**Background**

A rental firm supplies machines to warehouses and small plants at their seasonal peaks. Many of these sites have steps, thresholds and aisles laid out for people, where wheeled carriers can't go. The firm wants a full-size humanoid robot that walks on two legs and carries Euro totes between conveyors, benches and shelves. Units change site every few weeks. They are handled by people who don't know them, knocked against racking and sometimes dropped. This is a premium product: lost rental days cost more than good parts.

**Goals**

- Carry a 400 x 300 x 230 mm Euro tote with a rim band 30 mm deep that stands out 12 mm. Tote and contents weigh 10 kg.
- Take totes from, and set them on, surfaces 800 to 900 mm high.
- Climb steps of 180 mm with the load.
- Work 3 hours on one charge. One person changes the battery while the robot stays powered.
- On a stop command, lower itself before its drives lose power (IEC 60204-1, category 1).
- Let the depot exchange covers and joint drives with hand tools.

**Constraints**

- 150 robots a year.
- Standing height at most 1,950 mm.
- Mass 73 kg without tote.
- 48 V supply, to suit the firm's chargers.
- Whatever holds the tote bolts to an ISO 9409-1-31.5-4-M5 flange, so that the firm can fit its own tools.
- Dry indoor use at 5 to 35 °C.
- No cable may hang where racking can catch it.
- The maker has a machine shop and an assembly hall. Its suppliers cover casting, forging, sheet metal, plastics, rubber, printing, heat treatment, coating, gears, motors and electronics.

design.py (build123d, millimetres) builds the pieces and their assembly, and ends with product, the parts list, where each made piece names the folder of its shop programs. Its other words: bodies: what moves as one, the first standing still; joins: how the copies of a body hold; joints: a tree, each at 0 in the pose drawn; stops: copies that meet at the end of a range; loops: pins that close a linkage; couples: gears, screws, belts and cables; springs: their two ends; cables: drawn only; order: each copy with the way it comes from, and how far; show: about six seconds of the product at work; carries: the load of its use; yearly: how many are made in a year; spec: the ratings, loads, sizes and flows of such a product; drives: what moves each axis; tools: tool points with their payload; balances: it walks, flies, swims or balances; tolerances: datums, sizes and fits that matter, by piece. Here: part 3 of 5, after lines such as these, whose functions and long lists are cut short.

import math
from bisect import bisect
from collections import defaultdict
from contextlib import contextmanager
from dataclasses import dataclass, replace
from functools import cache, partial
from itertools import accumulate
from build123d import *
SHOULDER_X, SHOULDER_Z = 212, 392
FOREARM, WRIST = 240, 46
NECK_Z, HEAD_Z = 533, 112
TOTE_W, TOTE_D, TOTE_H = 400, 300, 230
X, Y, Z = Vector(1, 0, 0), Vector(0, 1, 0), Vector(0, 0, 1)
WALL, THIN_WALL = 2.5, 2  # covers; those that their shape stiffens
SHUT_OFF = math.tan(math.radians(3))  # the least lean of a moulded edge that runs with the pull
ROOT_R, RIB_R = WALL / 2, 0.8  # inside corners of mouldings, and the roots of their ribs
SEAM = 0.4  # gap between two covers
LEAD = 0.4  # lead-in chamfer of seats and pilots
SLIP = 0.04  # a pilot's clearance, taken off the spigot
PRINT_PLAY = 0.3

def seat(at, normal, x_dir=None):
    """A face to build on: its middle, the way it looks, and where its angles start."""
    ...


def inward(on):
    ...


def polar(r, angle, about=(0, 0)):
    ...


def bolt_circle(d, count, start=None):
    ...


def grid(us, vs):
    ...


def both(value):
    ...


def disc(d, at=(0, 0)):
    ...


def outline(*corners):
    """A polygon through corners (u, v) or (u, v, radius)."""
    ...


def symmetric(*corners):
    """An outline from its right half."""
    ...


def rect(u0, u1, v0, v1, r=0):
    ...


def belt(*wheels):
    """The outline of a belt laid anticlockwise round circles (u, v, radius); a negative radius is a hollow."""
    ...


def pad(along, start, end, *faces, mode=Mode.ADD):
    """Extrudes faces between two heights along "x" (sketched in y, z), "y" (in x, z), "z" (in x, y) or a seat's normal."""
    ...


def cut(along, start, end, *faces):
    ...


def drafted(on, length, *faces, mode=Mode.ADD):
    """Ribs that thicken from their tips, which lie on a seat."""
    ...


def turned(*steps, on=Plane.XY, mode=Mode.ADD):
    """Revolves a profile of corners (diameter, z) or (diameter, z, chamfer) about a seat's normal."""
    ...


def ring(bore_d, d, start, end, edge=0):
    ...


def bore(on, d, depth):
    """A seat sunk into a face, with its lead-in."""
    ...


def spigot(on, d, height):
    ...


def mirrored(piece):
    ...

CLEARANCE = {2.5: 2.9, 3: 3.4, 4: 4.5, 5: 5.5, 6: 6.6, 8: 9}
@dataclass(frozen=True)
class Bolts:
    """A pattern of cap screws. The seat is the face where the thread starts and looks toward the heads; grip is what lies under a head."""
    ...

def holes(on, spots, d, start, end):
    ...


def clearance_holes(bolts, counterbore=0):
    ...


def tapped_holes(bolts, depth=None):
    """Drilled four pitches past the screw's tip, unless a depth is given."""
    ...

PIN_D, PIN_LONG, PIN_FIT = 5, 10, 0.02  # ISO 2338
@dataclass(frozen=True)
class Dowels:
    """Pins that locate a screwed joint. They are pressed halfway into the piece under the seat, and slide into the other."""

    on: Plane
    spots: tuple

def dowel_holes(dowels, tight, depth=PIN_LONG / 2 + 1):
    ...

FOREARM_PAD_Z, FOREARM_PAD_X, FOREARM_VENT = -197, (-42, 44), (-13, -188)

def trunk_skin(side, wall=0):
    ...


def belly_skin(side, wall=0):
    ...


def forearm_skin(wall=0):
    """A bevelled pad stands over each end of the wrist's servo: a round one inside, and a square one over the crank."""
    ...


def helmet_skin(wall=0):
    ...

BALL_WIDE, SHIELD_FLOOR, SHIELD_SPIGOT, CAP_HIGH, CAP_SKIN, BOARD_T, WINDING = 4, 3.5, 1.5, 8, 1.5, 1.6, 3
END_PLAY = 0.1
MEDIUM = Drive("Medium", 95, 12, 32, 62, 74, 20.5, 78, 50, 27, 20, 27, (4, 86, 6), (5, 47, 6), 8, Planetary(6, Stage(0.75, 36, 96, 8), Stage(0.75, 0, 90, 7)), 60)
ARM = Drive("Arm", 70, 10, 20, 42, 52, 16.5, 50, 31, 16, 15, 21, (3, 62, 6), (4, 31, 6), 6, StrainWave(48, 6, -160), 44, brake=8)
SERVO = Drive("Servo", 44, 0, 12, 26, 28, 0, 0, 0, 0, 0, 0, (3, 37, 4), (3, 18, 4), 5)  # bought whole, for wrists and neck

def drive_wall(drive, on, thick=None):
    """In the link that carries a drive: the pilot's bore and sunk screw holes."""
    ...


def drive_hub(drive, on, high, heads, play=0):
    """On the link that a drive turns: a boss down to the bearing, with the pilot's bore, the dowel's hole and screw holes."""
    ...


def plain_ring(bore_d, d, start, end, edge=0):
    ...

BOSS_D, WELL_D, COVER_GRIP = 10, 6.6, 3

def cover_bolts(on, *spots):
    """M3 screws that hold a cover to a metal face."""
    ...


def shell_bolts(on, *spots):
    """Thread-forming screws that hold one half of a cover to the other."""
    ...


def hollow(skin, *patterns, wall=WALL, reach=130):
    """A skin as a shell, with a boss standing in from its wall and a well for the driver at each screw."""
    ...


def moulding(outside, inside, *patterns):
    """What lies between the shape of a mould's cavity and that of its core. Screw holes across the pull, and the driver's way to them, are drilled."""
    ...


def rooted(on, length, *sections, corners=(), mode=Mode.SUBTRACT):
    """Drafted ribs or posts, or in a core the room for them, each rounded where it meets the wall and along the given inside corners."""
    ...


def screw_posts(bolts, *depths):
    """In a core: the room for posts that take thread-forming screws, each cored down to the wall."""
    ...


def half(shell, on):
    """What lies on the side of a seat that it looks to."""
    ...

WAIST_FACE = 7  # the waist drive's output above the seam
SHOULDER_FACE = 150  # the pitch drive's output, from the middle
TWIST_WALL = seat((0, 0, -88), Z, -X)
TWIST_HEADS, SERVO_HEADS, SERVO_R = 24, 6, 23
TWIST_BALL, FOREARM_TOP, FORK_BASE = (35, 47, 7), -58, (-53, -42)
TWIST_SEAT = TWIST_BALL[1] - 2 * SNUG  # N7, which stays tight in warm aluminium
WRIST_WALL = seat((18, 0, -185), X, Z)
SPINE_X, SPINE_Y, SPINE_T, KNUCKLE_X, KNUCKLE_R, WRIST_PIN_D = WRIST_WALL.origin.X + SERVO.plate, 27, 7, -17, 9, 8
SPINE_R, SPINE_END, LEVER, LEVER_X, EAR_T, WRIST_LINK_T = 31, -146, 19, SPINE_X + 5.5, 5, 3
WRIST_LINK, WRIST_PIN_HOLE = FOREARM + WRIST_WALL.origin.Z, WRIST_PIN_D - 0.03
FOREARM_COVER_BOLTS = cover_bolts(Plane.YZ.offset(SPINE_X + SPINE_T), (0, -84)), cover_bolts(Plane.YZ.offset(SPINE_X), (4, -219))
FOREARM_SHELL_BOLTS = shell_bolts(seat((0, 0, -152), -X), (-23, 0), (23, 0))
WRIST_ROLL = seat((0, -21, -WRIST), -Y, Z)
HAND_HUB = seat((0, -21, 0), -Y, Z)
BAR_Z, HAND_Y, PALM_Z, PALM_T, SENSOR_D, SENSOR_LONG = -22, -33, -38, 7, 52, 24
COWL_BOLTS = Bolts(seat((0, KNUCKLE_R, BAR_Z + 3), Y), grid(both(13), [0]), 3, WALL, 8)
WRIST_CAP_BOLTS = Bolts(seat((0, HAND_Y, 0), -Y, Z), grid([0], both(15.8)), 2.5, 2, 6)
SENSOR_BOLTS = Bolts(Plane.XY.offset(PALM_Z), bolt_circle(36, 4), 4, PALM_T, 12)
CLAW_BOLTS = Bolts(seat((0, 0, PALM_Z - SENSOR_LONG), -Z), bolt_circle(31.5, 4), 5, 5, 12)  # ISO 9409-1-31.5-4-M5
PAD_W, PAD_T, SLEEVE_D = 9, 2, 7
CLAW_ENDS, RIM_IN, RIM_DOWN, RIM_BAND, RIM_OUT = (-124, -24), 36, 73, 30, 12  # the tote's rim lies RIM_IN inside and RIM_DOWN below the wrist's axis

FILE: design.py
def make_forearm_frame():
    """A round head holds the bearing and the twist servo. A channel passes that servo, and a ribbed tray holds the pitch servo and ends in the wrist's knuckle.
    The channel's two ribs leave the head in round reliefs, and no screw goes through its span."""
    wall, drive, waist, ribs = TWIST_WALL.origin.Z, WRIST_WALL.origin.Z, FOREARM_SHELL_BOLTS.on.origin.Z, WRIST_WALL.origin.X - 14
    room, end, root = SERVO.d / 2 + 0.4, SPINE_END + 7, 5
    with BuildPart() as piece:
        pad("z", SPINE_END, FOREARM_TOP, disc(2 * SPINE_R) & rect(0, SPINE_X + SPINE_T, *both(SPINE_Y)))
        pad("z", wall, FOREARM_TOP, disc(2 * SPINE_Y))
        pad("x", ribs, SPINE_X, belt((0, -126, 18), (-37, waist, -20), (0, drive, 26), (0, -FOREARM, KNUCKLE_R), (0, drive, 26), (37, waist, -20)))
        fillet(piece.edges().filter_by(Axis.X).filter_by_position(Axis.Z, SPINE_END - 1, SPINE_END + 1).filter_by_position(Axis.Y, -20, 20), 3.4)
        cut("x", -SPINE_Y, 14, *(disc(2 * root, (y, wall - 3.5)) for y in both(room - 3.5)))
        cut("x", 0, 18, rect(*both(room), end, wall, root))
        cut("x", 0, SPINE_X, rect(*both(17.7), end, wall, root))
        cut("x", ribs, WRIST_WALL.origin.X, rect(-11, 11, drive, SPINE_END, root), disc(SERVO.d + 0.6, (0, drive)), disc(16, (0, -219)))
        bore(Plane.XY.offset(FOREARM_TOP), TWIST_SEAT, TWIST_BALL[2])
        cut("z", wall + SPINE_T, FOREARM_TOP, disc(TWIST_BALL[1] - 3))
        pad("x", KNUCKLE_X, SPINE_X, disc(2 * KNUCKLE_R, (0, -FOREARM)))
        drive_wall(SERVO, TWIST_WALL, SPINE_T)
        drive_wall(SERVO, WRIST_WALL)
        for x, normal in ((SPINE_X, X), (KNUCKLE_X, -X)):
            bore(seat((x, 0, -FOREARM), normal), WRIST_PIN_D + 2, 30)
        upper, lower = FOREARM_COVER_BOLTS
        tapped_holes(upper)
        tapped_holes(replace(lower, spots=[(s * y, z) for y, z in lower.spots for s in (1, -1)]))  # one for each arm
    return piece.part


@cache
def forearm_shell():
    with BuildPart() as shell:
        add(hollow(forearm_skin, *FOREARM_COVER_BOLTS, FOREARM_SHELL_BOLTS))
        cut("y", 25, 50, *(belt((*polar(7, a, FOREARM_VENT), 0.6), (*polar(10.5, a, FOREARM_VENT), 0.6)) for a in range(0, 360, 24)))
        holes("x", [(0, FOREARM_PAD_Z)], 2.5, -50, -30)
        cut("y", -50, 50, rect(-25, 28, -240, -216, 9))
    return shell.part


@cache
def make_left_outer_forearm_cover():
    return half(forearm_shell(), Plane.YZ)


@cache
def make_left_inner_forearm_cover():
    return half(forearm_shell(), seat((0, 0, 0), -X))


def make_right_outer_forearm_cover():
    return mirrored(make_left_outer_forearm_cover())


def make_right_inner_forearm_cover():
    return mirrored(make_left_inner_forearm_cover())


def make_wrist_crank():
    high = LEVER_X - WRIST_WALL.origin.X
    with BuildPart() as piece:
        pad("z", SERVO.plate + 0.5, high, belt((0, 0, 13.5), (LEVER, 0, 6)))
        drive_hub(SERVO, Plane.XY, high, SERVO_HEADS)
        holes("z", [(LEVER, 0)], 5, 0, high)
    return piece.part


def make_wrist_link():
    with BuildPart() as piece:
        pad("z", 0, WRIST_LINK_T, belt((0, 0, 6.5), (WRIST_LINK, 0, 6.5)))
        for x in (0, WRIST_LINK):
            bore(seat((x, 0, WRIST_LINK_T), Z), 6, WRIST_LINK_T)
    return piece.part


@cache
def make_left_wrist_yoke():
    inner, front = KNUCKLE_X - 0.5 - EAR_T, WRIST_ROLL.origin.Y - SERVO.plate
    with BuildPart() as piece:
        pad("z", BAR_Z, BAR_Z + 6, rect(inner, LEVER_X, front, KNUCKLE_R))
        pad("x", inner, inner + EAR_T, symmetric((KNUCKLE_R, BAR_Z), (KNUCKLE_R, KNUCKLE_R, 8.5)))
        pad("x", LEVER_X - EAR_T, LEVER_X, outline((front, BAR_Z), (KNUCKLE_R, BAR_Z), (KNUCKLE_R, KNUCKLE_R, 8.5), (-4, KNUCKLE_R, 9), (front, 4, 6)))
        pad("y", front, WRIST_ROLL.origin.Y, outline((inner, -WRIST - SERVO_R, 22), (-inner, -WRIST - SERVO_R, 22), (-inner, -32, 12), (LEVER_X, BAR_Z), (inner, BAR_Z)))
        drive_wall(SERVO, WRIST_ROLL)
        bore(seat((inner, 0, 0), -X), WRIST_PIN_HOLE, 60)
        holes("x", [(-LEVER, 0)], 5, 0, LEVER_X)
        tapped_holes(COWL_BOLTS)
    return piece.part


def make_right_wrist_yoke():
    return mirrored(make_left_wrist_yoke())


def make_wrist_cowl():
    on = seat((0, 0, -WRIST), Y)
    with BuildPart() as piece:
        turned((44.6, -20.6), (48.6, -20.6), (48.6, 31, 3), (0, 31), (0, 29), (44.6, 29, 2), on=on)
        cut("y", -30, KNUCKLE_R, rect(-30, 30, BAR_Z - 3, 0), rect(-10, 10, -WRIST, 0))
        pad("y", KNUCKLE_R, KNUCKLE_R + WALL, rect(-17, 17, -31, BAR_Z + 7, 3) - disc(45, (0, -WRIST)))
        cut("z", -WRIST, 0, rect(-8, 8, 21, 28, 3))  # cable window
        clearance_holes(COWL_BOLTS)
    return piece.part


def make_hand_link():
    with BuildPart() as piece:
        pad("y", HAND_Y, HAND_Y + 6, symmetric((12, PALM_Z), (12, -24, 12), (20, -9, 20), (20, 20, 19.5)))
        pad("z", PALM_Z, PALM_Z + PALM_T, disc(SENSOR_D), rect(-12, 12, HAND_Y, 0))
        fillet(piece.edges().filter_by(Axis.Z).filter_by_position(Axis.Y, -24, -22), 5)
        drive_hub(SERVO, HAND_HUB, HAND_HUB.origin.Y - HAND_Y, SERVO_HEADS)
        bore(seat((0, 0, PALM_Z), -Z), 20, PALM_T)
        clearance_holes(SENSOR_BOLTS)
        tapped_holes(WRIST_CAP_BOLTS, 6)
    return piece.part


def make_wrist_cap():
    """Hides the hub's screws; the sensor's lead leaves by its notch."""
    with BuildPart() as piece:
        turned((22, 0), (38, 0), (38, 6, 2.5), (0, 6), (0, 4.5), (22, 4.5))
        cut("z", 0, 4, rect(-20, -10, -2.5, 2.5))
        cut("z", WRIST_CAP_BOLTS.grip, 6, *(belt((0, v, 2.6), (0, 1.5 * v, 2.6)) for _, v in WRIST_CAP_BOLTS.spots))
        clearance_holes(replace(WRIST_CAP_BOLTS, on=Plane.XY))
    return piece.part


def make_force_sensor():
    with BuildPart() as piece:
        ring(0, SENSOR_D, PALM_Z - SENSOR_LONG, PALM_Z, 0.8)
        cut("z", PALM_Z - 9, PALM_Z - 7, disc(60) - disc(SENSOR_D - 3))
        spigot(SENSOR_BOLTS.on, 20 - SLIP, 2)
        bore(CLAW_BOLTS.on, 20, 6)  # the standard's recess, and the hole for its locating pin
        holes(CLAW_BOLTS.on, [(0, -31.5 / 2)], PIN_D, -6, 0)
        cut("y", -SENSOR_D / 2, 4 - SENSOR_D / 2, disc(5, (0, PALM_Z - 15)))  # socket
        tapped_holes(SENSOR_BOLTS)
        tapped_holes(CLAW_BOLTS)
    return piece.part


@cache
def make_left_claw():
    """Here x points down and y toward the tote, whose rim band lies in the notch."""
    top, jaw, face = 42, RIM_DOWN + RIM_BAND + PAD_T, CLAW_BOLTS.on.origin.Z
    with BuildPart() as piece:
        pad("z", *CLAW_ENDS, outline((top, -30, 2), (78, -30, 2), (116, 12, 2), (116, 46, 1), (jaw, 46, 1), (jaw, RIM_IN - PAD_T), (RIM_DOWN - 2, RIM_IN - PAD_T),
                                     (RIM_DOWN - 4, 58, 1), (top, 44, 2)))
        pad("z", face - 10, face, outline((top, -30), (top, 40), (10, 28), (-28, 28, 27), (-28, -30, 27)))
        for y in (-30, 24):
            pad("y", y, y + 4, outline((top, face - 10), (top, CLAW_ENDS[0] + 6), (14, face - 10)))
        cut("y", -30, 20, *(disc(9, (60, z)) for z in (-94, -74, -54)))
        spigot(inward(CLAW_BOLTS.on), 19.8, 5)  # centres it in the flange's recess
        clearance_holes(CLAW_BOLTS, 6)
        holes(CLAW_BOLTS.on, CLAW_BOLTS.spots, SLEEVE_D + 0.2, 0, CLAW_BOLTS.grip)
    return piece.part


def make_right_claw():
    return mirrored(make_left_claw())


def make_claw_pad():
    with BuildPart() as piece:  # the tote's rim rests on one, and the arms press two more against it
        pad("z", 0, PAD_T, rect(*both(PAD_W / 2), *both((CLAW_ENDS[1] - CLAW_ENDS[0]) / 2 - 2), 2))
    return piece.part


def make_tote():
    """A Euro stacking box, drawn down from its rim."""
    w, d = TOTE_W / 2, TOTE_D / 2
    rim, foot = rect(-w, w, -d, d, 14), 12 - TOTE_H
    with BuildPart() as piece:
        pad("z", -TOTE_H, 0, rect(*both(w - RIM_OUT), *both(d - RIM_OUT), 6))
        for z, thick in ((-5, 5), (-RIM_BAND, 3), (foot, 3)):
            pad("z", z, z + thick, rim)
        pad("z", -122, -119, *(rim - rect(-114, 114, -d, d) - rect(-w, w, -100, 100)).faces())
        pad("z", foot, 0, *(rect(x - 1.5, x + 1.5, 0.5 - d, d - 0.5) for x in (-185, -160, -115, 115, 160, 185)))
        for low, high in ((foot, -RIM_BAND - 16), (-RIM_BAND, 0)):
            pad("z", low, high, *(rect(0.5 - w, w - 0.5, y - 1.5, y + 1.5) for y in (-135, -101, 101, 135)))
        pad("z", -RIM_BAND, 0, rect(-1.5, 1.5, 0.5 - d, d - 0.5))
        cut("z", 3 - TOTE_H, 0, rect(*both(w - RIM_OUT - 2.2), *both(d - RIM_OUT - 2.2), 4))
    return piece.part


# ---------------------------------------------------------------- trunk frame
FRAME_X, SIDE_T, SIDE_Y, SHELF_T, TRAY_T = 103, 10, 68, 8, 6
FLOOR_Z, SHELF_Z, TOP_Z = 104, 255, 434
SIDE_X = FRAME_X + SIDE_T
WAIST_WALL = seat((0, 0, WAIST_FACE), -Z, -Y)
SHOULDER_WALL = seat((SHOULDER_FACE, 0, SHOULDER_Z), X, -Y)
NECK_WALL = seat((0, 0, NECK_Z - SERVO.plate), Z, Y)
FLOOR_BOLTS = Bolts(seat((0, 0, FLOOR_Z), Z, Y), bolt_circle(116, 6), 5, 2.5, 10)  # the heads lie below the floor that the main pack slides on
SIDE_BOLTS = [Bolts(Plane.YZ.offset(FRAME_X), grid(ys, [z + SHELF_T / 2]), 4, 6, 16) for z, ys in ((FLOOR_Z, (-58, 0, 58)), (SHELF_Z, (-58, 0, 58)), (TOP_Z, (-33, 33)))]
COLLAR_BOLTS = Bolts(SHOULDER_WALL.offset(SIDE_X - SHOULDER_FACE), bolt_circle(88, 6, 0), 4, 6, 16)
NECK_BOLTS = Bolts(Plane.XY.offset(TOP_Z + SHELF_T), bolt_circle(62, 4), 4, 5, 12)
TRAY_BOLTS = [Bolts(seat((0, 0, SHELF_Z + SHELF_T), -Z), grid(both(70), [0]), 3, 4.5, 10), Bolts(Plane.XY.offset(TOP_Z), grid(both(42), [0]), 3, 4.5, 10)]
SLING_Y, SLING_Z, SLING_R = 104, 410, 12  # the safety rope's lugs
PACK_Y = (-85, 88)
# The bay's screws may float 0.5 and the pack's case stray 0.4. Its chamfered nose finds the bay, and four felt strips, squeezed 0.5, centre it there.
PACK_SIDE_GAP, PACK_TOP_GAP, PACK_NOSE, BAY_STRIP = 2.5, 2, 4, (12, 100, 3)
DOCK_BOLTS = Bolts(Plane.XY.offset(FLOOR_Z + SHELF_T), grid(both(34), [PACK_Y[0] - 8]), 4, 5, 12)
PACK_STOP_D, PACK_STOP_LONG = 8, 24
PACK_STOPS = grid(both(48), [PACK_Y[0] - PACK_STOP_D / 2])  # two dowels take a forward jolt off the dock
DIAL_Z, LATCH_Y, LATCH_TIP = 188, (PACK_Y[1] + 2, PACK_Y[1] + 8), 10
CAMERA_Y, CAMERA_Z = 89, SHELF_Z + SHELF_T
CAMERA_BOLTS = Bolts(seat((0, CAMERA_Y + 13, CAMERA_Z), -Z), grid(both(40), [0]), 3, 4.5, 10)
TRAY_FRONT, TRAY_REAR, SHELF_TOP = seat((0, -TRAY_T / 2, 0), -Y), seat((0, TRAY_T / 2, 0), Y, -X), Plane.XY.offset(SHELF_Z + SHELF_T)
TRAY_HUNG, UNDER_FLOOR = seat(TRAY_FRONT.origin, -Y, -X), seat((0, 0, FLOOR_Z), -Z, Y)
POWER_W, POWER_H, POWER_AT, SPACER = 120, 76, (-38, 314), 5
BOXES = {  # bought units: width, height, thickness
    "AI computer": (101, 88, 46), "Motion computer": (116, 70, 42), "Bridge pack": (136, 70, 60), "Contactor": (66, 44, 46), "Pack selector": (66, 36, 30),
    "Converter": (92, 44, 22), "Bus gateway": (92, 26, 18), "Speaker": (70, 30, 26), "Safety relay": (120, 36, 23), "Brake chopper": (120, 36, 28),
    "Fuse block": (48, 24, 16), "Calf fuse": (38, 17, 14)}
AI_KIT = [("AI computer", TRAY_REAR, u, 311) for u in both(51.5)]
TRAY_KIT = [("Motion computer", TRAY_REAR, 0, 394), ("Contactor", TRAY_HUNG, -64, -325), ("Pack selector", TRAY_HUNG, -64, -283)]
BRIDGE_PACK = ("Bridge pack", TRAY_FRONT.offset(SPACER), 0, 394)  # on spacers, clear of the warm tray
SHELF_KIT = [("Converter", SHELF_TOP, 30, -62), ("Bus gateway", SHELF_TOP, 0, 70), ("Speaker", SHELF_TOP, -54, -68),
             ("Fuse block", seat(SHELF_TOP.origin, Z, -Y), 60, 89)]
FLOOR_KIT = [("Safety relay", UNDER_FLOOR, 0, 84), ("Brake chopper", UNDER_FLOOR, 0, -84)]
AI_SPOTS = grid(both(25), both(34))
AI_BOLTS = [Bolts(seat((-u, TRAY_T / 2, v), -Y), AI_SPOTS, 3, 2.8, 8) for _, _, u, v in AI_KIT]
BRANCH_PITCH, BRANCH_V, POWER_INLET, GATEWAY_PLUG, CHOPPER_PLUG = 21, 15, (34, -24), (-5, -29), (-38, -29)
FUSE_U, FUSE_V, LEG_FUSE_V, FUSE_PEG = 1, -4, -9, (1.25, 6.4)  # the legs' ATO holders have a locating peg
POWER_SPOTS = grid(both(POWER_W / 2 - 5), both(POWER_H / 2 - 5))
POWER_BOLTS = Bolts(seat((POWER_AT[0], -TRAY_T / 2, POWER_AT[1]), -Y), POWER_SPOTS, 3, SPACER + BOARD_T, 12)


def ear_bolts(name, on, u, v):
    return Bolts(on, grid([u + e for e in both(BOXES[name][0] / 2 - 5)], [v]), 3, 3, 8)


BRIDGE_PACK_BOLTS = replace(ear_bolts(*BRIDGE_PACK), on=TRAY_FRONT, grip=SPACER + 3, length=16)


def other_side(bolts):
    """The same pattern on the right."""
    (x, y, z), (p, q, r), (a, b, c) = bolts.on.origin, bolts.on.x_dir, bolts.on.z_dir
    return replace(bolts, on=Plane((-x, y, z), (-p, q, r), (-a, b, c)), spots=tuple((u, -v) for u, v in bolts.spots))


def flanged_cup(drive, d, deep, flange_d, flange_t):
    turned((0, drive.plate), (d, drive.plate, 0.8), (d, flange_t - deep), (flange_d, flange_t - deep, LEAD), (flange_d, -deep, LEAD),
           (drive.d + 0.6, -deep, LEAD), (drive.d + 0.6, 0), (0, 0))
    drive_wall(drive, Plane.XY)


def make_waist_cup():
    deep = FLOOR_Z - WAIST_FACE
    with BuildPart() as piece:
        flanged_cup(MEDIUM, 102, deep, 127, 8)
        holes("z", FLOOR_BOLTS.spots, FLOOR_BOLTS.m, -deep, 8 - deep)
    return piece.part


def make_shoulder_cup():
    deep = SHOULDER_FACE - SIDE_X
    with BuildPart() as piece:
        flanged_cup(ARM, 78, deep, 97, COLLAR_BOLTS.grip)
        clearance_holes(replace(COLLAR_BOLTS, on=Plane.XY.offset(-deep)))
    return piece.part


def make_neck_post():
    deep = NECK_WALL.origin.Z - TOP_Z - SHELF_T
    with BuildPart() as piece:
        flanged_cup(SERVO, 51, deep, 72, NECK_BOLTS.grip)
        clearance_holes(replace(NECK_BOLTS, on=Plane.XY.offset(-deep)))
    return piece.part


def cross_plate(level, z, shape):
    pad("z", z, z + SHELF_T, shape)
    tapped_holes(SIDE_BOLTS[level])
    tapped_holes(other_side(SIDE_BOLTS[level]))


def latch_slot(side):
    """The latch bar's tip swings in at the wide end, is drawn toward the pack, and then lies on a flat."""
    front, back = LATCH_Y[0] - 1.5, LATCH_Y[1]
    return outline(*((side * x, *rest) for x, *rest in ((-LATCH_TIP - 5, front, 3.5), (38, front, 3.5), (38, back + 2, 3.5), (LATCH_TIP, back), (-LATCH_TIP - 5, back, 3.5))))


def make_trunk_floor():
    with BuildPart() as piece:
        cross_plate(0, FLOOR_Z, symmetric((50, -102, 8), (FRAME_X, -SIDE_Y), (FRAME_X, SIDE_Y), (52, 110, 8)))
        cut("z", FLOOR_Z, FLOOR_Z + SHELF_T, disc(94), rect(70, 86, -46, 46, 7), rect(-86, -70, -46, 46, 7), latch_slot(1))
        holes("z", PACK_STOPS, PACK_STOP_D - PIN_FIT, FLOOR_Z, FLOOR_Z + SHELF_T)
        cut("z", FLOOR_Z, FLOOR_Z + 6.4, rect(-15, 15, -110, 0))  # channel for the leg harnesses
        clearance_holes(FLOOR_BOLTS, SHELF_T)
        for bolts in (DOCK_BOLTS, *(ear_bolts(*unit) for unit in FLOOR_KIT)):
            tapped_holes(bolts, SHELF_T)
    return piece.part


def make_trunk_shelf():
    with BuildPart() as piece:
        cross_plate(1, SHELF_Z, symmetric((FRAME_X, -86, 10), (FRAME_X, SIDE_Y), (52, 110, 8)))
        cut("z", SHELF_Z, SHELF_Z + SHELF_T, latch_slot(-1), *(rect(*x, *y, 7) for x in ((-84, -8), (8, 84)) for y in ((-44, -12), (12, 52))))
        clearance_holes(TRAY_BOLTS[0], 4)
        clearance_holes(CAMERA_BOLTS, 4)
        for unit in SHELF_KIT:
            tapped_holes(ear_bolts(*unit), SHELF_T)
    return piece.part


def make_shoulder_beam():
    with BuildPart() as piece:
        cross_plate(2, TOP_Z, rect(*both(FRAME_X), -50, 50))
        cut("z", TOP_Z, TOP_Z + SHELF_T, disc(42), rect(56, 88, -20, 20, 7), rect(-88, -56, -20, 20, 7))
        clearance_holes(TRAY_BOLTS[1], 4)
        tapped_holes(NECK_BOLTS, SHELF_T)
        for bolts in (PANEL_BOLTS, NAPE_BOLTS):
            tapped_holes(bolts, SHELF_T)
    return piece.part


def make_electronics_tray():
    with BuildPart() as piece:
        pad("y", *both(TRAY_T / 2), symmetric((FRAME_X - 1, SHELF_Z + SHELF_T), (FRAME_X - 1, 352, 4), (69, 352, 7), (69, 402, 7), (50, 410, 7), (50, TOP_Z)))
        cut("y", *both(TRAY_T / 2), rect(-82, -18, 286, 338, 7), rect(44, 84, 286, 338, 7), rect(-36, 36, 364, 424, 7))
        for bolts in TRAY_BOLTS:
            tapped_holes(bolts)
        for bolts in AI_BOLTS:
            clearance_holes(bolts, TRAY_T)
        for bolts in (POWER_BOLTS, BRIDGE_PACK_BOLTS, *(ear_bolts(*unit) for unit in TRAY_KIT)):
            tapped_holes(bolts, TRAY_T)
    return piece.part

@cache
def make_left_trunk_side():
    top, low, high, tip = TOP_Z + SHELF_T + 2, SLING_Z - SLING_R, SLING_Z + SLING_R, SLING_Y + SLING_R
    with BuildPart() as piece:
        pad("x", FRAME_X, SIDE_X, outline((SIDE_Y, FLOOR_Z - 4, 4), (SIDE_Y, low, 7), (tip, low, 11.5), (tip, high, 11.5), (SIDE_Y, high, 7), (52, top, 4),
                                          (-52, top, 4), (-SIDE_Y, high, 8), (-SIDE_Y, FLOOR_Z - 4, 4)))
        cut("x", FRAME_X, SIDE_X, disc(13, (SLING_Y, SLING_Z)), disc(ARM.d + 1, (0, SHOULDER_Z)), rect(-46, 46, 152, 242, 12), rect(-50, 50, 274, 334, 12))
        for bolts in SIDE_BOLTS:
            clearance_holes(bolts, 4)
        for bolts in (COLLAR_BOLTS, GRILLE_BOLTS, *FLANK_BOLTS, *BAND_BOLTS):
            tapped_holes(bolts, SIDE_T)
        for bolts in (BACK_BOLTS, *STRAP_BOLTS):
            tapped_holes(bolts)
        dowel_holes(DOOR_DOWELS, tight=True)
    return piece.part


def make_right_trunk_side():
    return mirrored(make_left_trunk_side())


def make_bay_strip():
    wide, long, thick = BAY_STRIP
    with BuildPart() as piece:
        pad("z", 0, thick, rect(*both(wide / 2), *both(long / 2), 2))
    return piece.part


def make_power_board():
    with BuildPart() as piece:
        pad("z", 0, BOARD_T, rect(*both(POWER_W / 2), *both(POWER_H / 2)))
        holes("z", POWER_SPOTS, 3.2, 0, BOARD_T)
        holes("z", [(u + FUSE_U + FUSE_PEG[0], LEG_FUSE_V + FUSE_PEG[1]) for u in both(BRANCH_PITCH)], 2.4, 0, BOARD_T)
    return piece.part


# ---------------------------------------------------------------- trunk covers
ARMHOLE_Y, ARMHOLE_Z, GRILLE_X, GRILLE_T = 56, (240, 434), 142, 3
TAB_T, TAB_TIP = 2, 5  # the moulded shells' screw tabs
DOOR_Y, BAND_Z, NAPE_Z = 71, 102, 473
LAND_HIGH, LAND_BITE = 15, 1  # raised partings, and what their feet take off the mouldings' corners
FLANK_BOLTS = [Bolts(Plane.YZ.offset(SIDE_X), ((y, 212),), 3, TAB_T, 8) for y in both(SIDE_Y - 4.5)]
BAND_BOLTS = [cover_bolts(Plane.YZ.offset(SIDE_X), (y, 124), (y, 144)) for y in both(16)]
STRAP_BOLTS = [Bolts(Plane.XY.offset(TOP_Z + SHELF_T + 2), ((FRAME_X + SIDE_T / 2, y),), 3, TAB_T, 8) for y in both(45)]
PANEL_BOLTS = Bolts(Plane.XY.offset(TOP_Z + SHELF_T), grid(both(60), [-45.5]), 3, TAB_T, 8)
NAPE_BOLTS = cover_bolts(PANEL_BOLTS.on, (-40, 22), (40, 22))
DOOR_DOWELS = Dowels(seat((FRAME_X + SIDE_T / 2, SIDE_Y, 0), Y, -X), grid([0], (124, 236)))
BACK_BOLTS = Bolts(seat((0, SIDE_Y, 0), Y, -X), grid(both(FRAME_X + SIDE_T / 2), (283, 382)), 3, WALL, 8)
BELLY_BOLTS = shell_bolts(seat((0, SEAM / 2, 0), Y, -X), *grid(both(112), [72]), *grid(both(59), [20]))
GRILLE_BOLTS = Bolts(Plane.YZ.offset(SIDE_X), ((-24, 266), (24, 266)), 3, COVER_GRIP, 8)
NECK_SHELL_BOLTS = shell_bolts(seat((0, -SEAM / 2, 492), Y), (-50, 0), (50, 0))
VENT_Z, FAN, FAN_T, MIC_Z, STOP_Z = 355, 50, 15, 386, 83
VENT_RINGS, SLIT_W, SLIT_PITCH, RELIEF = (((44, 27.5), (56.5, 39)), ((29, 14), (41.5, 24.5))), 2.6, 4.5, 0.8
DIAL_SEAT, DIAL_D, DIAL_HUB, DIAL_FLOOR, DIAL_PEG, PACK_PAD = seat((0, 0, DIAL_Z), Y, -X), 96, 60, 115.5, (38, 5), 3
DIAL_BOLTS = Bolts(DIAL_SEAT.offset(LATCH_Y[1]), bolt_circle(44, 4, -22), 3, 24, 30)
CATCH_FOOT, CATCH_KNOB, CATCH_WIDE, CATCH_WING, CATCH_TOP, CATCH_TRAVEL = (-44, -32), (-50.3, -37), 10, 2, 120.5, 3.5  # along the dial's radius
CATCH_COILS, CATCH_SPRING = 8, (0.5, 4.5, 12, 16)  # wire, outside, fitted and free length: 5 N shut, 9 N drawn back
CATCH_SEAT = seat(DIAL_SEAT.from_local_coords((CATCH_FOOT[1], 0, (DIAL_FLOOR + CATCH_TOP) / 2)), DIAL_SEAT.x_dir)
DUCT_Y = 98
FAN_SEATS = [seat((x, DUCT_Y, VENT_Z), -Y) for x in both(26)]
FAN_BOLTS = [Bolts(on, ((-20, -20), (20, 20)), 2.9, 3, 9.5) for on in FAN_SEATS]
DUCT_BOLTS = Bolts(seat((0, DUCT_Y + 3, VENT_Z), -Y), grid(both(66), [0]), 2.9, 3, 9.5)
MIC_SEAT = seat((0, -108, MIC_Z), -Y)
CHEST_EYE, LIGHT_SEAT = seat((0, -93, 417), -Y), seat((0, -118, STOP_Z), -Y)
STOP_SEAT, CHARGE_SEAT = seat((0, 120, STOP_Z), Y), seat((0, 91, 48), Vector(0, *polar(1, -45)))
SWITCH_SEAT = seat(CHARGE_SEAT.origin + 32 * X, CHARGE_SEAT.z_dir)
BELLY_EYE = seat((0, -77, 57), Vector(0, *polar(1, 227)))
EYE_SPOTS = grid(both(22.5), [0])


def slot(w, h, at=(0, 0)):
    return rect(at[0] - w / 2, at[0] + w / 2, at[1] - h / 2, at[1] + h / 2, min(w, h) / 2 - 0.1)


def armhole(more=0):
    return belt((0, ARMHOLE_Z[0] + 46, 46 + more), (0, 340, ARMHOLE_Y + more), (0, ARMHOLE_Z[1] - 48, 48 + more), (0, 340, ARMHOLE_Y + more))


def bib_line(more=0, flare=0):
    return symmetric((67 + more, 279 - more, 52), (82 + more, 400, 200), (104 + more + flare, 475), (104 + more + flare, 560))


def band_line(more=0):
    rear = [(150, 0), (150, BAND_Z + more), (56 + more, BAND_Z + more, 18), (36 + more, 163 + more, 14)]
    return outline(*rear, (0, 163 + 36 * SHUT_OFF + more), *((-c[0], *c[1:]) for c in reversed(rear)))


def nape_line(more=0):
    return outline((-SEAM / 2, NAPE_Z + more), (130, NAPE_Z + more - 130 * SHUT_OFF), (130, 560), (-SEAM / 2, 560))


def door_line(more=0):
    return rect(*both(117 + more), 108 - more, 257 + more, 10)


def tab_bolts(side):
    """The screws of the chest (-1) or back shell (1)."""
    return [bolts for left in (FLANK_BOLTS[side > 0], STRAP_BOLTS[side > 0]) for bolts in (left, other_side(left))]


def skin_within(side, line):
    add(trunk_skin(side))
    pad("y", side * SEAM / 2, side * 200, line, mode=Mode.INTERSECT)


def room_with_tabs(side, *patterns):
    """At each screw a tab runs from the wall, along the mould's pull, onto the frame; those at the flanks are braced to the wall."""
    nooks = grid(both(6), [TAB_T - 0.05])
    flat, braced = rect(-5, 5, 0.05, TAB_T - 0.05, 0.5), symmetric((8, 0.05), (8, 45), (6, 45), nooks[1])
    add(trunk_skin(side, WALL))
    for bolts in patterns:
        out, pull = bolts.on.z_dir, side * Y
        section, corners = (braced, nooks) if abs(out.X) > 0.5 else (flat, ())
        for spot in bolts.spots:
            rooted(seat(bolts.on.from_local_coords((*spot, 0)) - TAB_TIP * pull, pull, out.cross(pull)), 60, section, corners=corners)


def flank_openings():
    """In a core: the bands' notch and the armholes. Each runs out to the side of the mould, and the parting with it."""
    pad("x", -200, 200, band_line(SEAM) & rect(-67, 67, 0, 200))
    for s in (1, -1):
        pad("x", s * 125, s * 200, armhole())


def lands(side, beside):
    """In a core: on the shoulders the skin's foot is too steep to shut on, so the parting is raised beside the piece."""
    extrude([Plane.XZ * face for face in beside.faces()], LAND_HIGH, dir=side * Y, taper=5)


def chest_sides():
    with BuildPart() as outside:
        skin_within(-1, rect(-170, 170, BAND_Z + SEAM, 480))
        loft([Plane.XZ * bib_line(SEAM), Plane.XZ.offset(130) * bib_line(SEAM, 2)], ruled=True, mode=Mode.SUBTRACT)  # with draft over the shoulders
    with BuildPart() as inside:
        room_with_tabs(-1, *tab_bolts(-1))
        flank_openings()
        lands(-1, bib_line(SEAM + LAND_BITE) & rect(-150, 150, 440, 520))
    return outside.part, inside.part


def make_chest_shell():
    return moulding(*chest_sides(), *tab_bolts(-1))


def panel_sides():
    border = relief(rect(-100, 100, 270, 400) - symmetric((57, 291, 46), (88, 420)), side=-1)  # the bevel round its foot is a shallow step
    with BuildPart() as outside:
        skin_within(-1, bib_line())
        rooted(inward(MIC_SEAT.offset(9)), 11, slot(124, 24), mode=Mode.ADD)
        add(border, mode=Mode.SUBTRACT)
        drafted(inward(CHEST_EYE.offset(9)), 9, disc(15))
        drafted(MIC_SEAT, 20, slot(118.4, 18.4), mode=Mode.SUBTRACT)
        fillet(outside.edges(Select.LAST).filter_by_position(Axis.Y, MIC_SEAT.origin.Y - 0.01, MIC_SEAT.origin.Y + 0.01), ROOT_R)
        drafted(CHEST_EYE.offset(-1), 30, disc(10.1), mode=Mode.SUBTRACT)
        cut(MIC_SEAT, -4, 0, disc(8))
    with BuildPart() as inside:
        room_with_tabs(-1, PANEL_BOLTS)
        rooted(MIC_SEAT.offset(-3.2), 12, slot(123, 23))
        rooted(CHEST_EYE, 15, disc(14))
        screw_posts(NECK_SHELL_BOLTS, 21, 21)
        lands(-1, rect(-150, 150, 430, 474) - bib_line(-LAND_BITE))
    return outside.part, inside.part


def make_chest_panel():
    return moulding(*panel_sides(), PANEL_BOLTS)


def relief(*faces, side=1):
    """What a shallow recess takes out of the skin of the back (1) or the chest (-1)."""
    with BuildPart() as layer:
        pad("y", side * 45, side * 130, *faces)
        add(trunk_skin(side, RELIEF), mode=Mode.SUBTRACT)
    return layer.part


def camera_recess():
    return slot(130, 40, (0, CAMERA_Z + 7))


def back_vents():
    """Two oval rings of slits for the fans, and rows of holes at the nape."""
    oval_top = lambda x, a, b: b * max(1 - abs(x / a) ** 3, 0) ** (1 / 3)
    slits = [rect(x - SLIT_W / 2, x + SLIT_W / 2, *sorted((VENT_Z + s * max(oval_top(x, *inner), 1.5), VENT_Z + s * oval_top(x, *outer))))
             for inner, outer in VENT_RINGS for x in (SLIT_PITCH * k for k in range(-12, 13)) for s in (1, -1) if abs(x) < outer[0]]
    cut("y", 50, 125, *slits, *(disc(2.4, at) for at in grid(range(-78, 79, 6), range(445, 458, 4))))


def back_sides():
    lugs = [rect(*sorted((s * (FRAME_X - 0.8), s * (SIDE_X + 0.8))), SLING_Z - SLING_R - 0.8, SLING_Z + SLING_R + 0.8, 1.5) for s in (1, -1)]
    recesses = relief(camera_recess(), rect(-150, 150, SLING_Z - 0.5, SLING_Z + 0.5))  # the seam under the shoulders is a groove
    _, z = FLANK_BOLTS[1].spots[0]
    at_tabs = lambda start, end, high: [rect(*sorted((s * (SIDE_X + start), s * (SIDE_X + end))), z - high / 2, z + high / 2) for s in (1, -1)]
    with BuildPart() as pads:  # in the door's opening the cavity ends each flank tab with a pad, whose leaning sides shut on the core
        extrude([Plane.XZ.offset(-DOOR_Y) * tip for tip in at_tabs(-8, TAB_T + SEAM, 18)], 35, dir=Y, taper=-4)
    with BuildPart() as doorway:
        drafted(seat((0, DOOR_Y, 0), Y, -X), 55, door_line(0.1))
        cut("y", DOOR_Y, DOOR_Y + 16, *at_tabs(0, 5, 17))
        add(pads.part)
    with BuildPart() as outside:
        skin_within(1, rect(-170, 170, BAND_Z + SEAM, 480))
        cut("x", -120, 120, nape_line())
        add(recesses, mode=Mode.SUBTRACT)
        add(doorway.part, mode=Mode.SUBTRACT)
        cut("y", DOOR_Y, 200, slot(114, 22, (0, CAMERA_Z + 15)), disc(4, (0, 425)))
        cut("y", 50, 200, *lugs)
        drafted(BACK_BOLTS.on.offset(BACK_BOLTS.grip), 50, *(disc(WELL_D, at) for at in BACK_BOLTS.spots), mode=Mode.SUBTRACT)
        holes(BACK_BOLTS.on, BACK_BOLTS.spots, CLEARANCE[3], -1, BACK_BOLTS.grip)
    with BuildPart() as inside:
        room_with_tabs(1, *tab_bolts(1))
        screw_posts(DUCT_BOLTS, 10, 10)
        rooted(BACK_BOLTS.on, 50, *(disc(BOSS_D, at) for at in BACK_BOLTS.spots))
        flank_openings()
        lands(1, rect(-120, 120, NAPE_Z - LAND_BITE, 520))
        add(pads.part, mode=Mode.SUBTRACT)
    return outside.part, inside.part


def make_back_shell():
    shell = moulding(*back_sides(), *tab_bolts(1))
    with BuildPart() as piece:
        add(shell)
        back_vents()
    return piece.part


def make_fan_duct():
    """A closed box between the fans and the oval vent, so that all their air leaves the trunk: 10 l/s take 185 W out at 15 K"""
    a, b = VENT_RINGS[0][1]
    mouth = lambda more: rect(*both(a + more), VENT_Z - b - more, VENT_Z + b + more, 24 + more)
    with BuildPart() as piece:
        pad("y", DUCT_Y, 130, mouth(1 + THIN_WALL) - mouth(1))
        add(trunk_skin(1, WALL + PRINT_PLAY), mode=Mode.INTERSECT)
        pad("y", DUCT_Y, DUCT_Y + DUCT_BOLTS.grip, mouth(1 + THIN_WALL), slot(142, 12, (0, VENT_Z)))
        for bolts in FAN_BOLTS:
            pad(bolts.on, -8, 0, *(disc(7, at) for at in bolts.spots))
            cut(bolts.on, -8, 0, disc(FAN - 2), *(disc(2.3, at) for at in bolts.spots))
        holes(DUCT_BOLTS.on, DUCT_BOLTS.spots, 3.4, 0, DUCT_BOLTS.grip)
    return piece.part


def make_collar():
    hem = 0.7  # square, so that the slanted wall ends in no knife edge
    with BuildPart() as reach:
        pad("x", -120, 120, nape_line(SEAM + hem))
        pad(NAPE_BOLTS.on, -1, 40, *(disc(BOSS_D + 1, at) for at in NAPE_BOLTS.spots))
    with BuildPart() as piece:
        add(hollow(partial(trunk_skin, 1), NAPE_BOLTS, NECK_SHELL_BOLTS))
        add(reach.part, mode=Mode.INTERSECT)
        extrude(piece.faces().filter_by(GeomType.PLANE).filter_by_position(Axis.Z, NAPE_Z - 4, NAPE_Z + 2).sort_by(SortBy.AREA)[-1], hem)
    return piece.part


def make_pack_pad():
    return plain_ring(52, 66, 0, PACK_PAD)  # squeezed by a third, it takes up the pack's play


def make_battery_door():
    """It sits on four dowels, and its dial's quarter turn locks it and the pack."""
    pegs, hub, face, (r, d) = (DOOR_DOWELS, other_side(DOOR_DOWELS)), DIAL_HUB + 2 * WALL, LATCH_Y[1] + PRINT_PLAY, DIAL_PEG
    recess = relief(camera_recess())
    with BuildPart() as room:
        add(trunk_skin(1, WALL))
        for dowels in pegs:
            holes(dowels.on, dowels.spots, BOSS_D, 0, 60)
    with BuildPart() as piece:
        add(trunk_skin(1))
        add([room.part, recess], mode=Mode.SUBTRACT)
        pad("y", 62, 200, door_line(), mode=Mode.INTERSECT)
        for s in (1, -1):  # the flanks' inner edges are blunt
            cut("x", s * 114.5, s * 120, outline((DOOR_Y, 105), (83.5, 105), (86, 150), (89.5, 190), (89.5, 200), (DOOR_Y, 200)))
        cut(DIAL_SEAT, 100, 130, disc(DIAL_D + 4))
        turned((DIAL_HUB, face), (hub, face), (hub, DIAL_FLOOR - WALL), (DIAL_D + 8, DIAL_FLOOR - WALL), (DIAL_D + 8, 124, 1), (DIAL_D, 124, 1), (DIAL_D, DIAL_FLOOR),
               (DIAL_HUB, DIAL_FLOOR, LEAD), on=DIAL_SEAT)
        cut(DIAL_SEAT, 100, 130, (disc(2 * r + d + 1) - disc(2 * r - d - 1)) & rect(-d / 2, 50, -50, d / 2))  # the dial's peg stops at its two ends
        cut(DIAL_SEAT, DIAL_FLOOR, 130, rect(CATCH_KNOB[0] - PRINT_PLAY, CATCH_KNOB[1], *both((CATCH_WIDE + SEAM) / 2)))  # the catch's notch
        for dowels in pegs:
            for spot in dowels.spots:
                bore(seat(dowels.on.from_local_coords((*spot, 0)), -Y), PIN_D + PRINT_PLAY, PIN_LONG)
    return piece.part


def make_door_dial():
    hub, d, face, (r, peg) = DIAL_HUB - PRINT_PLAY, DIAL_D - 2 * SEAM, 123, DIAL_PEG
    with BuildPart() as piece:
        turned((30, LATCH_Y[1]), (hub, LATCH_Y[1], LEAD), (hub, DIAL_FLOOR), (d, DIAL_FLOOR), (d, face, 0.6), (9, face), (9, DIAL_FLOOR), (30, DIAL_FLOOR), on=DIAL_SEAT)
        pad(DIAL_SEAT, DIAL_FLOOR - WALL, DIAL_FLOOR, disc(peg, (r, 0)))
        cut(DIAL_SEAT, face - 5.5, face, *((disc(d - 5) - disc(d - 25)) & rect(*sorted((s * 3, s * 50)), -50, end) for s, end in ((1, 5), (-1, -CATCH_WIDE))))
        cut(DIAL_SEAT, DIAL_FLOOR, face, rect(-50, CATCH_KNOB[1] + CATCH_TRAVEL, *both((CATCH_WIDE + SEAM) / 2)))
        cut(DIAL_SEAT, DIAL_FLOOR, CATCH_TOP + PRINT_PLAY, rect(CATCH_FOOT[0], CATCH_FOOT[1] + CATCH_TRAVEL, *both(CATCH_WIDE / 2 + CATCH_WING + PRINT_PLAY)))
        cut(CATCH_SEAT, 0, CATCH_SPRING[2], disc(CATCH_SPRING[1] + SEAM))
        cut(DIAL_SEAT, face - 3, face, disc(17, (0, -r)))
        clearance_holes(DIAL_BOLTS, 3)
    return piece.part


def make_dial_catch():
    """The dark slide in the dial's rim. Its spring shoots its square nose 2.5 into the door's notch, so the dial turns only while a thumb draws it back."""
    floor, face = DIAL_FLOOR + END_PLAY, 124
    with BuildPart() as piece:
        pad(DIAL_SEAT, floor, CATCH_TOP, rect(*CATCH_FOOT, *both(CATCH_WIDE / 2 + CATCH_WING)))
        pad(DIAL_SEAT, floor, face, rect(*CATCH_KNOB, *both(CATCH_WIDE / 2), 0.5))
        cut(DIAL_SEAT, face - 1, face, *(rect(u, u + 1.5, *both(CATCH_WIDE)) for u in (-47.5, -44.5, -41.5)))
    return piece.part


def make_catch_spring():
    wire, d, fitted, _ = CATCH_SPRING
    return plain_ring(d - 2 * wire, d, 0, fitted)


def make_latch_bar():
    """Its tips lie in slots of the floor and the shelf, and its boss stops the pack after 0.3"""
    low, high = FLOOR_Z + 1.5, SHELF_Z + SHELF_T - 1.5
    with BuildPart() as piece:
        pad("y", *LATCH_Y, belt((0, low + LATCH_TIP, LATCH_TIP), (0, DIAL_Z, 34), (0, high - LATCH_TIP, LATCH_TIP), (0, DIAL_Z, 34)))
        pad("y", PACK_Y[1] + 0.3, LATCH_Y[0], disc(34, (0, DIAL_Z)))
        tapped_holes(DIAL_BOLTS)
    return piece.part


def band_shell(side):
    with BuildPart() as shell:
        add(hollow(partial(belly_skin, side), BAND_BOLTS[side > 0], other_side(BAND_BOLTS[side > 0]), BELLY_BOLTS, wall=THIN_WALL))
        pad("x", -200, 200, band_line(), mode=Mode.INTERSECT)
        cut("z", 0, 61, *(rect(*sorted((s * 104, s * 120)), y - 1.2, y + 1.2) for s in (1, -1) for y in range(-35, 36, 10)))  # air inlets
        cut("y", side * 50, side * 130, *(rect(x - 1.2, x + 1.2, 12, 24) for x in range(-35, 36, 7)))
    return half(shell.part, seat(BELLY_BOLTS.on.origin, side * Y))


def make_front_band():
    with BuildPart() as piece:
        add(band_shell(-1))
        pad(BELLY_EYE, -WALL, 26.5, slot(96, 31))
        cut(BELLY_EYE, 0, 40, slot(91, 26))
        cut(BELLY_EYE, -WALL, 0, disc(8), *(disc(CLEARANCE[3], at) for at in EYE_SPOTS))
        pad(LIGHT_SEAT, 0, 3.5, slot(78, 12))
        cut(LIGHT_SEAT, 0, 20, slot(70.4, 4.4))
    return piece.part


def make_rear_band():
    with BuildPart() as piece:
        add(band_shell(1))
        pad(STOP_SEAT, -5, 0, disc(34))
        cut(STOP_SEAT, -6, 1, disc(22.3))  # IEC 60947-5-1 panel hole
        pad(CHARGE_SEAT, -THIN_WALL, 10, slot(110, 26))
        cut(CHARGE_SEAT, 0, 20, slot(106, 22))
        cut(CHARGE_SEAT, -THIN_WALL, 0, disc(16.3))
        cut(SWITCH_SEAT, -THIN_WALL, 0, disc(12.3))
        holes(STOP_SEAT, grid(both(62), [0]), 5, -15, 0)
    return piece.part


def make_armhole_grille():
    with BuildPart() as piece:
        pad("x", GRILLE_X, GRILLE_X + GRILLE_T, armhole(-SEAM))
        with BuildSketch(Plane.YZ.offset(GRILLE_X)):
            add(armhole(-6))
            add([disc(90, (0, SHOULDER_Z)), *(disc(16, at) for at in GRILLE_BOLTS.spots), *(rect(y - 2.5, y + 2.5, 0, 500) for y in range(-56, 57, 8))], mode=Mode.SUBTRACT)
        extrude(amount=GRILLE_T, mode=Mode.SUBTRACT)
        pad("x", SIDE_X, GRILLE_X, *(disc(BOSS_D, at) for at in GRILLE_BOLTS.spots))
        cut("x", SIDE_X, 160, disc(79, (0, SHOULDER_Z)))
        clearance_holes(GRILLE_BOLTS, 40)
    return piece.part


# ---------------------------------------------------------------- neck and head
YOKE_HUB = seat((0, 0, -SERVO.plate), Z, Y)
NOD_WALL = seat((40, 0, 0), X, Z)
NOD_HUB = seat((40, 0, HEAD_Z), X, Z)
TILT_WALL = seat((0, 66, 0), Y, -X)
YOKE_IN, YOKE_OUT, YOKE_HEADS, GIMBAL_X, FACE_Y, NECK_SLEEVE_D = 54, 61, 10, 45, -56, 5
FACE_BOLTS = Bolts(seat((0, FACE_Y + 3, 0), -Y), grid(both(56), [42]), 2.9, 3, 9.5)
HEAD_EYES = {"Depth camera": 16, "Stereo camera": 49, "Floor camera": -16}


def nylon_hub(on, high):
    """Each screw clamps a steel sleeve onto the servo, and no nylon. The knurled sleeves are bonded in as the screws go home, and carry the link without play"""
    drive_hub(SERVO, on, high, YOKE_HEADS, PRINT_PLAY)
    holes(on, SERVO.hub_bolts(on, YOKE_HEADS).spots, NECK_SLEEVE_D + 0.1, 0, YOKE_HEADS)


def make_neck_yoke():
    arm = outline((16, 14), (28, 14), (YOKE_OUT, 58, 60), (YOKE_OUT, HEAD_Z + 16), (YOKE_IN, HEAD_Z + 16), (YOKE_IN, 61, 54))
    with BuildPart() as piece:
        pad("y", -22, 22, arm)
        pad("x", 0, 70, symmetric((17, 0), (22, 62, 60), (15, HEAD_Z + 15, 14)) - belt((0, 30, 6), (0, 76, 11)), mode=Mode.INTERSECT)
        mirror(about=Plane.YZ)
        turned((0, 1.5), (56, 1.5), (56, 9), (66, 12), (66, 18, 1), (0, 18))
        pad(NOD_HUB, 6, YOKE_IN - NOD_HUB.origin.X, disc(SERVO.race - 1))
        pad("x", -YOKE_IN, -GIMBAL_X - 6, disc(16, (0, HEAD_Z)))
        nylon_hub(YOKE_HUB, 18 + SERVO.plate)
        nylon_hub(NOD_HUB, YOKE_OUT - NOD_HUB.origin.X)
        cut("x", -70, 0, disc(6.3, (0, HEAD_Z)))
    return piece.part


def make_head_gimbal():
    rear = TILT_WALL.origin.Y
    with BuildPart() as piece:
        pad("x", NOD_WALL.origin.X, GIMBAL_X, outline((rear, -8), (rear, 8), (40, 8, 20), (12, SERVO_R, 20), (-SERVO_R, SERVO_R, 22.5), (-SERVO_R, -SERVO_R, 22.5), (12, -SERVO_R, 20), (40, -8, 20)))
        pad("x", -GIMBAL_X, 7 - GIMBAL_X, outline((rear, -8), (rear, 8), (-8, 8, 7.5), (-8, -8, 7.5)))
        pad("y", rear, rear + SERVO.plate, symmetric((10, -SERVO_R, 20), (26, -8, 8), (GIMBAL_X, -8), (GIMBAL_X, 8), (26, 8, 8), (10, SERVO_R, 20)))
        fillet([e for e in piece.edges().filter_by(Axis.Z) if abs(e.center().Y - rear) < 0.01 and 30 < abs(e.center().X) < GIMBAL_X - 1], 7)
        drive_wall(SERVO, NOD_WALL)
        drive_wall(SERVO, TILT_WALL)
        cut("x", -GIMBAL_X, 0, disc(5))
    return piece.part


def face_line(more=0):
    return symmetric((66 + more, -40), (67 + more, 40, 60), (44 + more, 80 + more, 46))


def make_helmet():
    with BuildPart() as room:
        add(helmet_skin(THIN_WALL))
        cut(FACE_BOLTS.on, -10, 0, rect(51, 90, 37, 47, 4), rect(-90, -51, 37, 47, 4))
    with BuildPart() as piece:
        add(helmet_skin())
        add(room.part, mode=Mode.SUBTRACT)
        cut("y", -120, FACE_BOLTS.on.origin.Y, face_line())
        cut("x", -90, 90, outline((-44, -10), (100, -10), (100, 8), (-34, 2)))
        for s in (1, -1):  # vents
            cut("x", s * 45, s * 90, outline((-36, 70, 2), (-24, 60, 2), (26, 60, 2), (14, 70, 2)))
            cut("z", 70, 110, slot(6, 60, (s * 28, -18)))
        pad(TILT_WALL, 6, 21, symmetric((14, -14, 13.5), (14, 30, 5)))
        nylon_hub(TILT_WALL, 30)
        holes(FACE_BOLTS.on, FACE_BOLTS.spots, 2.3, -8, 0)
    return piece.part


def make_face_plate():
    with BuildPart() as piece:
        pad("y", FACE_Y, FACE_Y + 3, symmetric((28, -26, 4), (28, 0, 4), (62, 0, 4), (63, 44, 20), (42, 76, 30)))
        holes(FACE_BOLTS.on, FACE_BOLTS.spots, 3.4, 0, 3)
        for z in HEAD_EYES.values():
            cut("y", FACE_Y, 0, disc(8, (0, z)), *(disc(CLEARANCE[3], (u, z)) for u, _ in EYE_SPOTS))
    return piece.part


# ---------------------------------------------------------------- other bought units
def boxed(w, h, t, fins=False, fuses=()):
    with BuildPart() as piece:
        pad("z", 0, 3, rect(*both(w / 2), *both(h / 2), 3))
        pad("z", 3, t, rect(*both(w / 2 - 10), *both(h / 2), 3))
        if fins:
            cut("z", t - 14, t, *(rect(u - 2, u + 2, 16 - h / 2, h) for u in range(-28, 29, 7)))
        for u in fuses:  # the backs of mini blade fuses
            pad("z", t, t + 4, rect(u - 5.5, u + 5.5, h / 2 - 5, h / 2 - 1.2))
        cut("z", t - 6, t, rect(*both(min(18, w / 2 - 12)), 3 - h / 2, 11 - h / 2))  # keyed socket
        holes("z", grid(both(w / 2 - 5), [0]), CLEARANCE[3], 0, 3)
    return piece.part


def make_ai_computer():
    """A 100 x 87 module between a carrier board of its own size and a heat sink with a blower."""
    w, h, t = BOXES["AI computer"]
    with BuildPart() as piece:
        add(boxed(w + 20, h, t, fins=True))
        pad("z", 0, t, rect(*both(w / 2), *both(h / 2), 3), mode=Mode.INTERSECT)
        holes("z", AI_SPOTS, 3, 0, 7)
    return piece.part


def camera(w, h, deep, r):
    with BuildPart() as piece:
        pad("z", 0, deep, rect(*both(w / 2), *both(h / 2), r))
        cut("z", deep - 1, deep, *(disc(9, (u * w, 0)) for u in (-0.3, 0, 0.3)))
        cut("z", 0, 6, disc(6), *(disc(3, at) for at in EYE_SPOTS))
    return piece.part


def make_rear_camera():
    with BuildPart() as piece:
        pad("y", CAMERA_Y, CAMERA_Y + 26, slot(124, 29, (0, CAMERA_Z + 14.5)))
        cut("y", CAMERA_Y + 25, CAMERA_Y + 26, *(disc(11, (x, CAMERA_Z + 15)) for x in (-46, -6, 24, 46)))
        tapped_holes(CAMERA_BOLTS)
    return piece.part


def make_main_pack():
    with BuildPart() as piece:
        pad("y", *PACK_Y, rect(*both(FRAME_X - PACK_SIDE_GAP), FLOOR_Z + SHELF_T, SHELF_Z - PACK_TOP_GAP, 6))
        chamfer(piece.faces().sort_by(Axis.Y)[0].edges(), PACK_NOSE)
        cut("x", -45, 45, outline(*((PACK_Y[1] - deep, z) for deep, z in ((0, 224), (0, 242), (5, 242), (5, 250), (22, 250), (22, 224)))))  # finger grip
    return piece.part


def make_pack_dock():
    with BuildPart() as piece:
        pad(DOCK_BOLTS.on, 0, DOCK_BOLTS.grip, rect(-40, 40, PACK_Y[0] - 16, PACK_Y[0]))
        pad(DOCK_BOLTS.on, 0, 40, rect(-28, 28, PACK_Y[0] - 16, PACK_Y[0]))
        clearance_holes(DOCK_BOLTS)
    return piece.part


def make_fan():
    with BuildPart() as piece:
        pad("z", 0, 3, rect(*both(FAN / 2), *both(FAN / 2), 4))
        pad("z", 0, FAN_T, disc(FAN - 1))
        cut("z", 0, FAN_T, *(disc(12, at) for at in bolt_circle(34, 7)), *(disc(3.4, at) for at in grid(both(20), both(20))))
    return piece.part


def make_microphone_bar():
    with BuildPart() as piece:
        pad("z", 0, 6, slot(118, 18))
        fillet(piece.edges().group_by(Axis.Z)[0], ROOT_R)
        holes("z", grid((-45, -15, 15, 45), [0]), 1.5, 4, 6)
    return piece.part


def make_chest_camera():
    with BuildPart() as piece:
        turned((3, -6), (14, -6), (14, 0), (10, 0), (10, 8.5, 0.5), (0, 8.5), (0, -3), (3, -3))
    return piece.part


def make_status_light():
    with BuildPart() as piece:
        pad("z", -3, 0, slot(76, 10))
        pad("z", 0, 4.8, slot(70, 4))
    return piece.part


def make_stop_button():
    with BuildPart() as piece:
        turned((0, -38), (20, -38), (20, -14), (22, -14), (22, 0), (29, 0), (29, 3), (18, 3), (18, 7), (30, 7), (30, 16, 3), (0, 16))
    return piece.part


def make_power_switch():
    with BuildPart() as piece:
        turned((0, -18), (10, -18), (10, -10), (12, -10), (12, 0), (14, 0), (14, 1.5, 0.5), (9, 1.5), (9, 3, 0.5), (0, 3))
    return piece.part


def make_charge_socket():
    """With its dust cap on."""
    with BuildPart() as piece:
        turned((0, -16), (13, -16), (13, -10), (16, -10), (16, 0), (20, 0), (20, 3, 0.5), (16, 3), (16, 12), (18, 12), (18, 24, 1.5), (0, 24))
    return piece.part


def shoulder_screw(d, long, m, thread):
    with BuildPart() as piece:
        turned((0, -thread), (m, -thread, 0.3), (m, 0), (d - 0.05, 0), (d - 0.05, long), (d + 3, long), (d + 3, long + 3, 0.3), (0, long + 3))
        cut("z", long + 1, long + 3, outline(*bolt_circle(2.9, 6)))
    return piece.part


# ---------------------------------------------------------------- links, and the lists that putting a piece on one fills
PLACES, BODIES = defaultdict(list), defaultdict(list)
JOINTS, JOINS, LOOPS, COUPLES, STOPS, SPRINGS, DRIVES, CABLES, ORDER = ([] for _ in range(9))
BENCHES = [ORDER]
SAME = Plane.XY


@contextmanager
def group(name):
    """What is put inside this block is built aside."""
    BENCHES.append([])
    yield "@" + name
    steps = BENCHES.pop()
    BENCHES[-1].append({"group": name, "steps": steps})
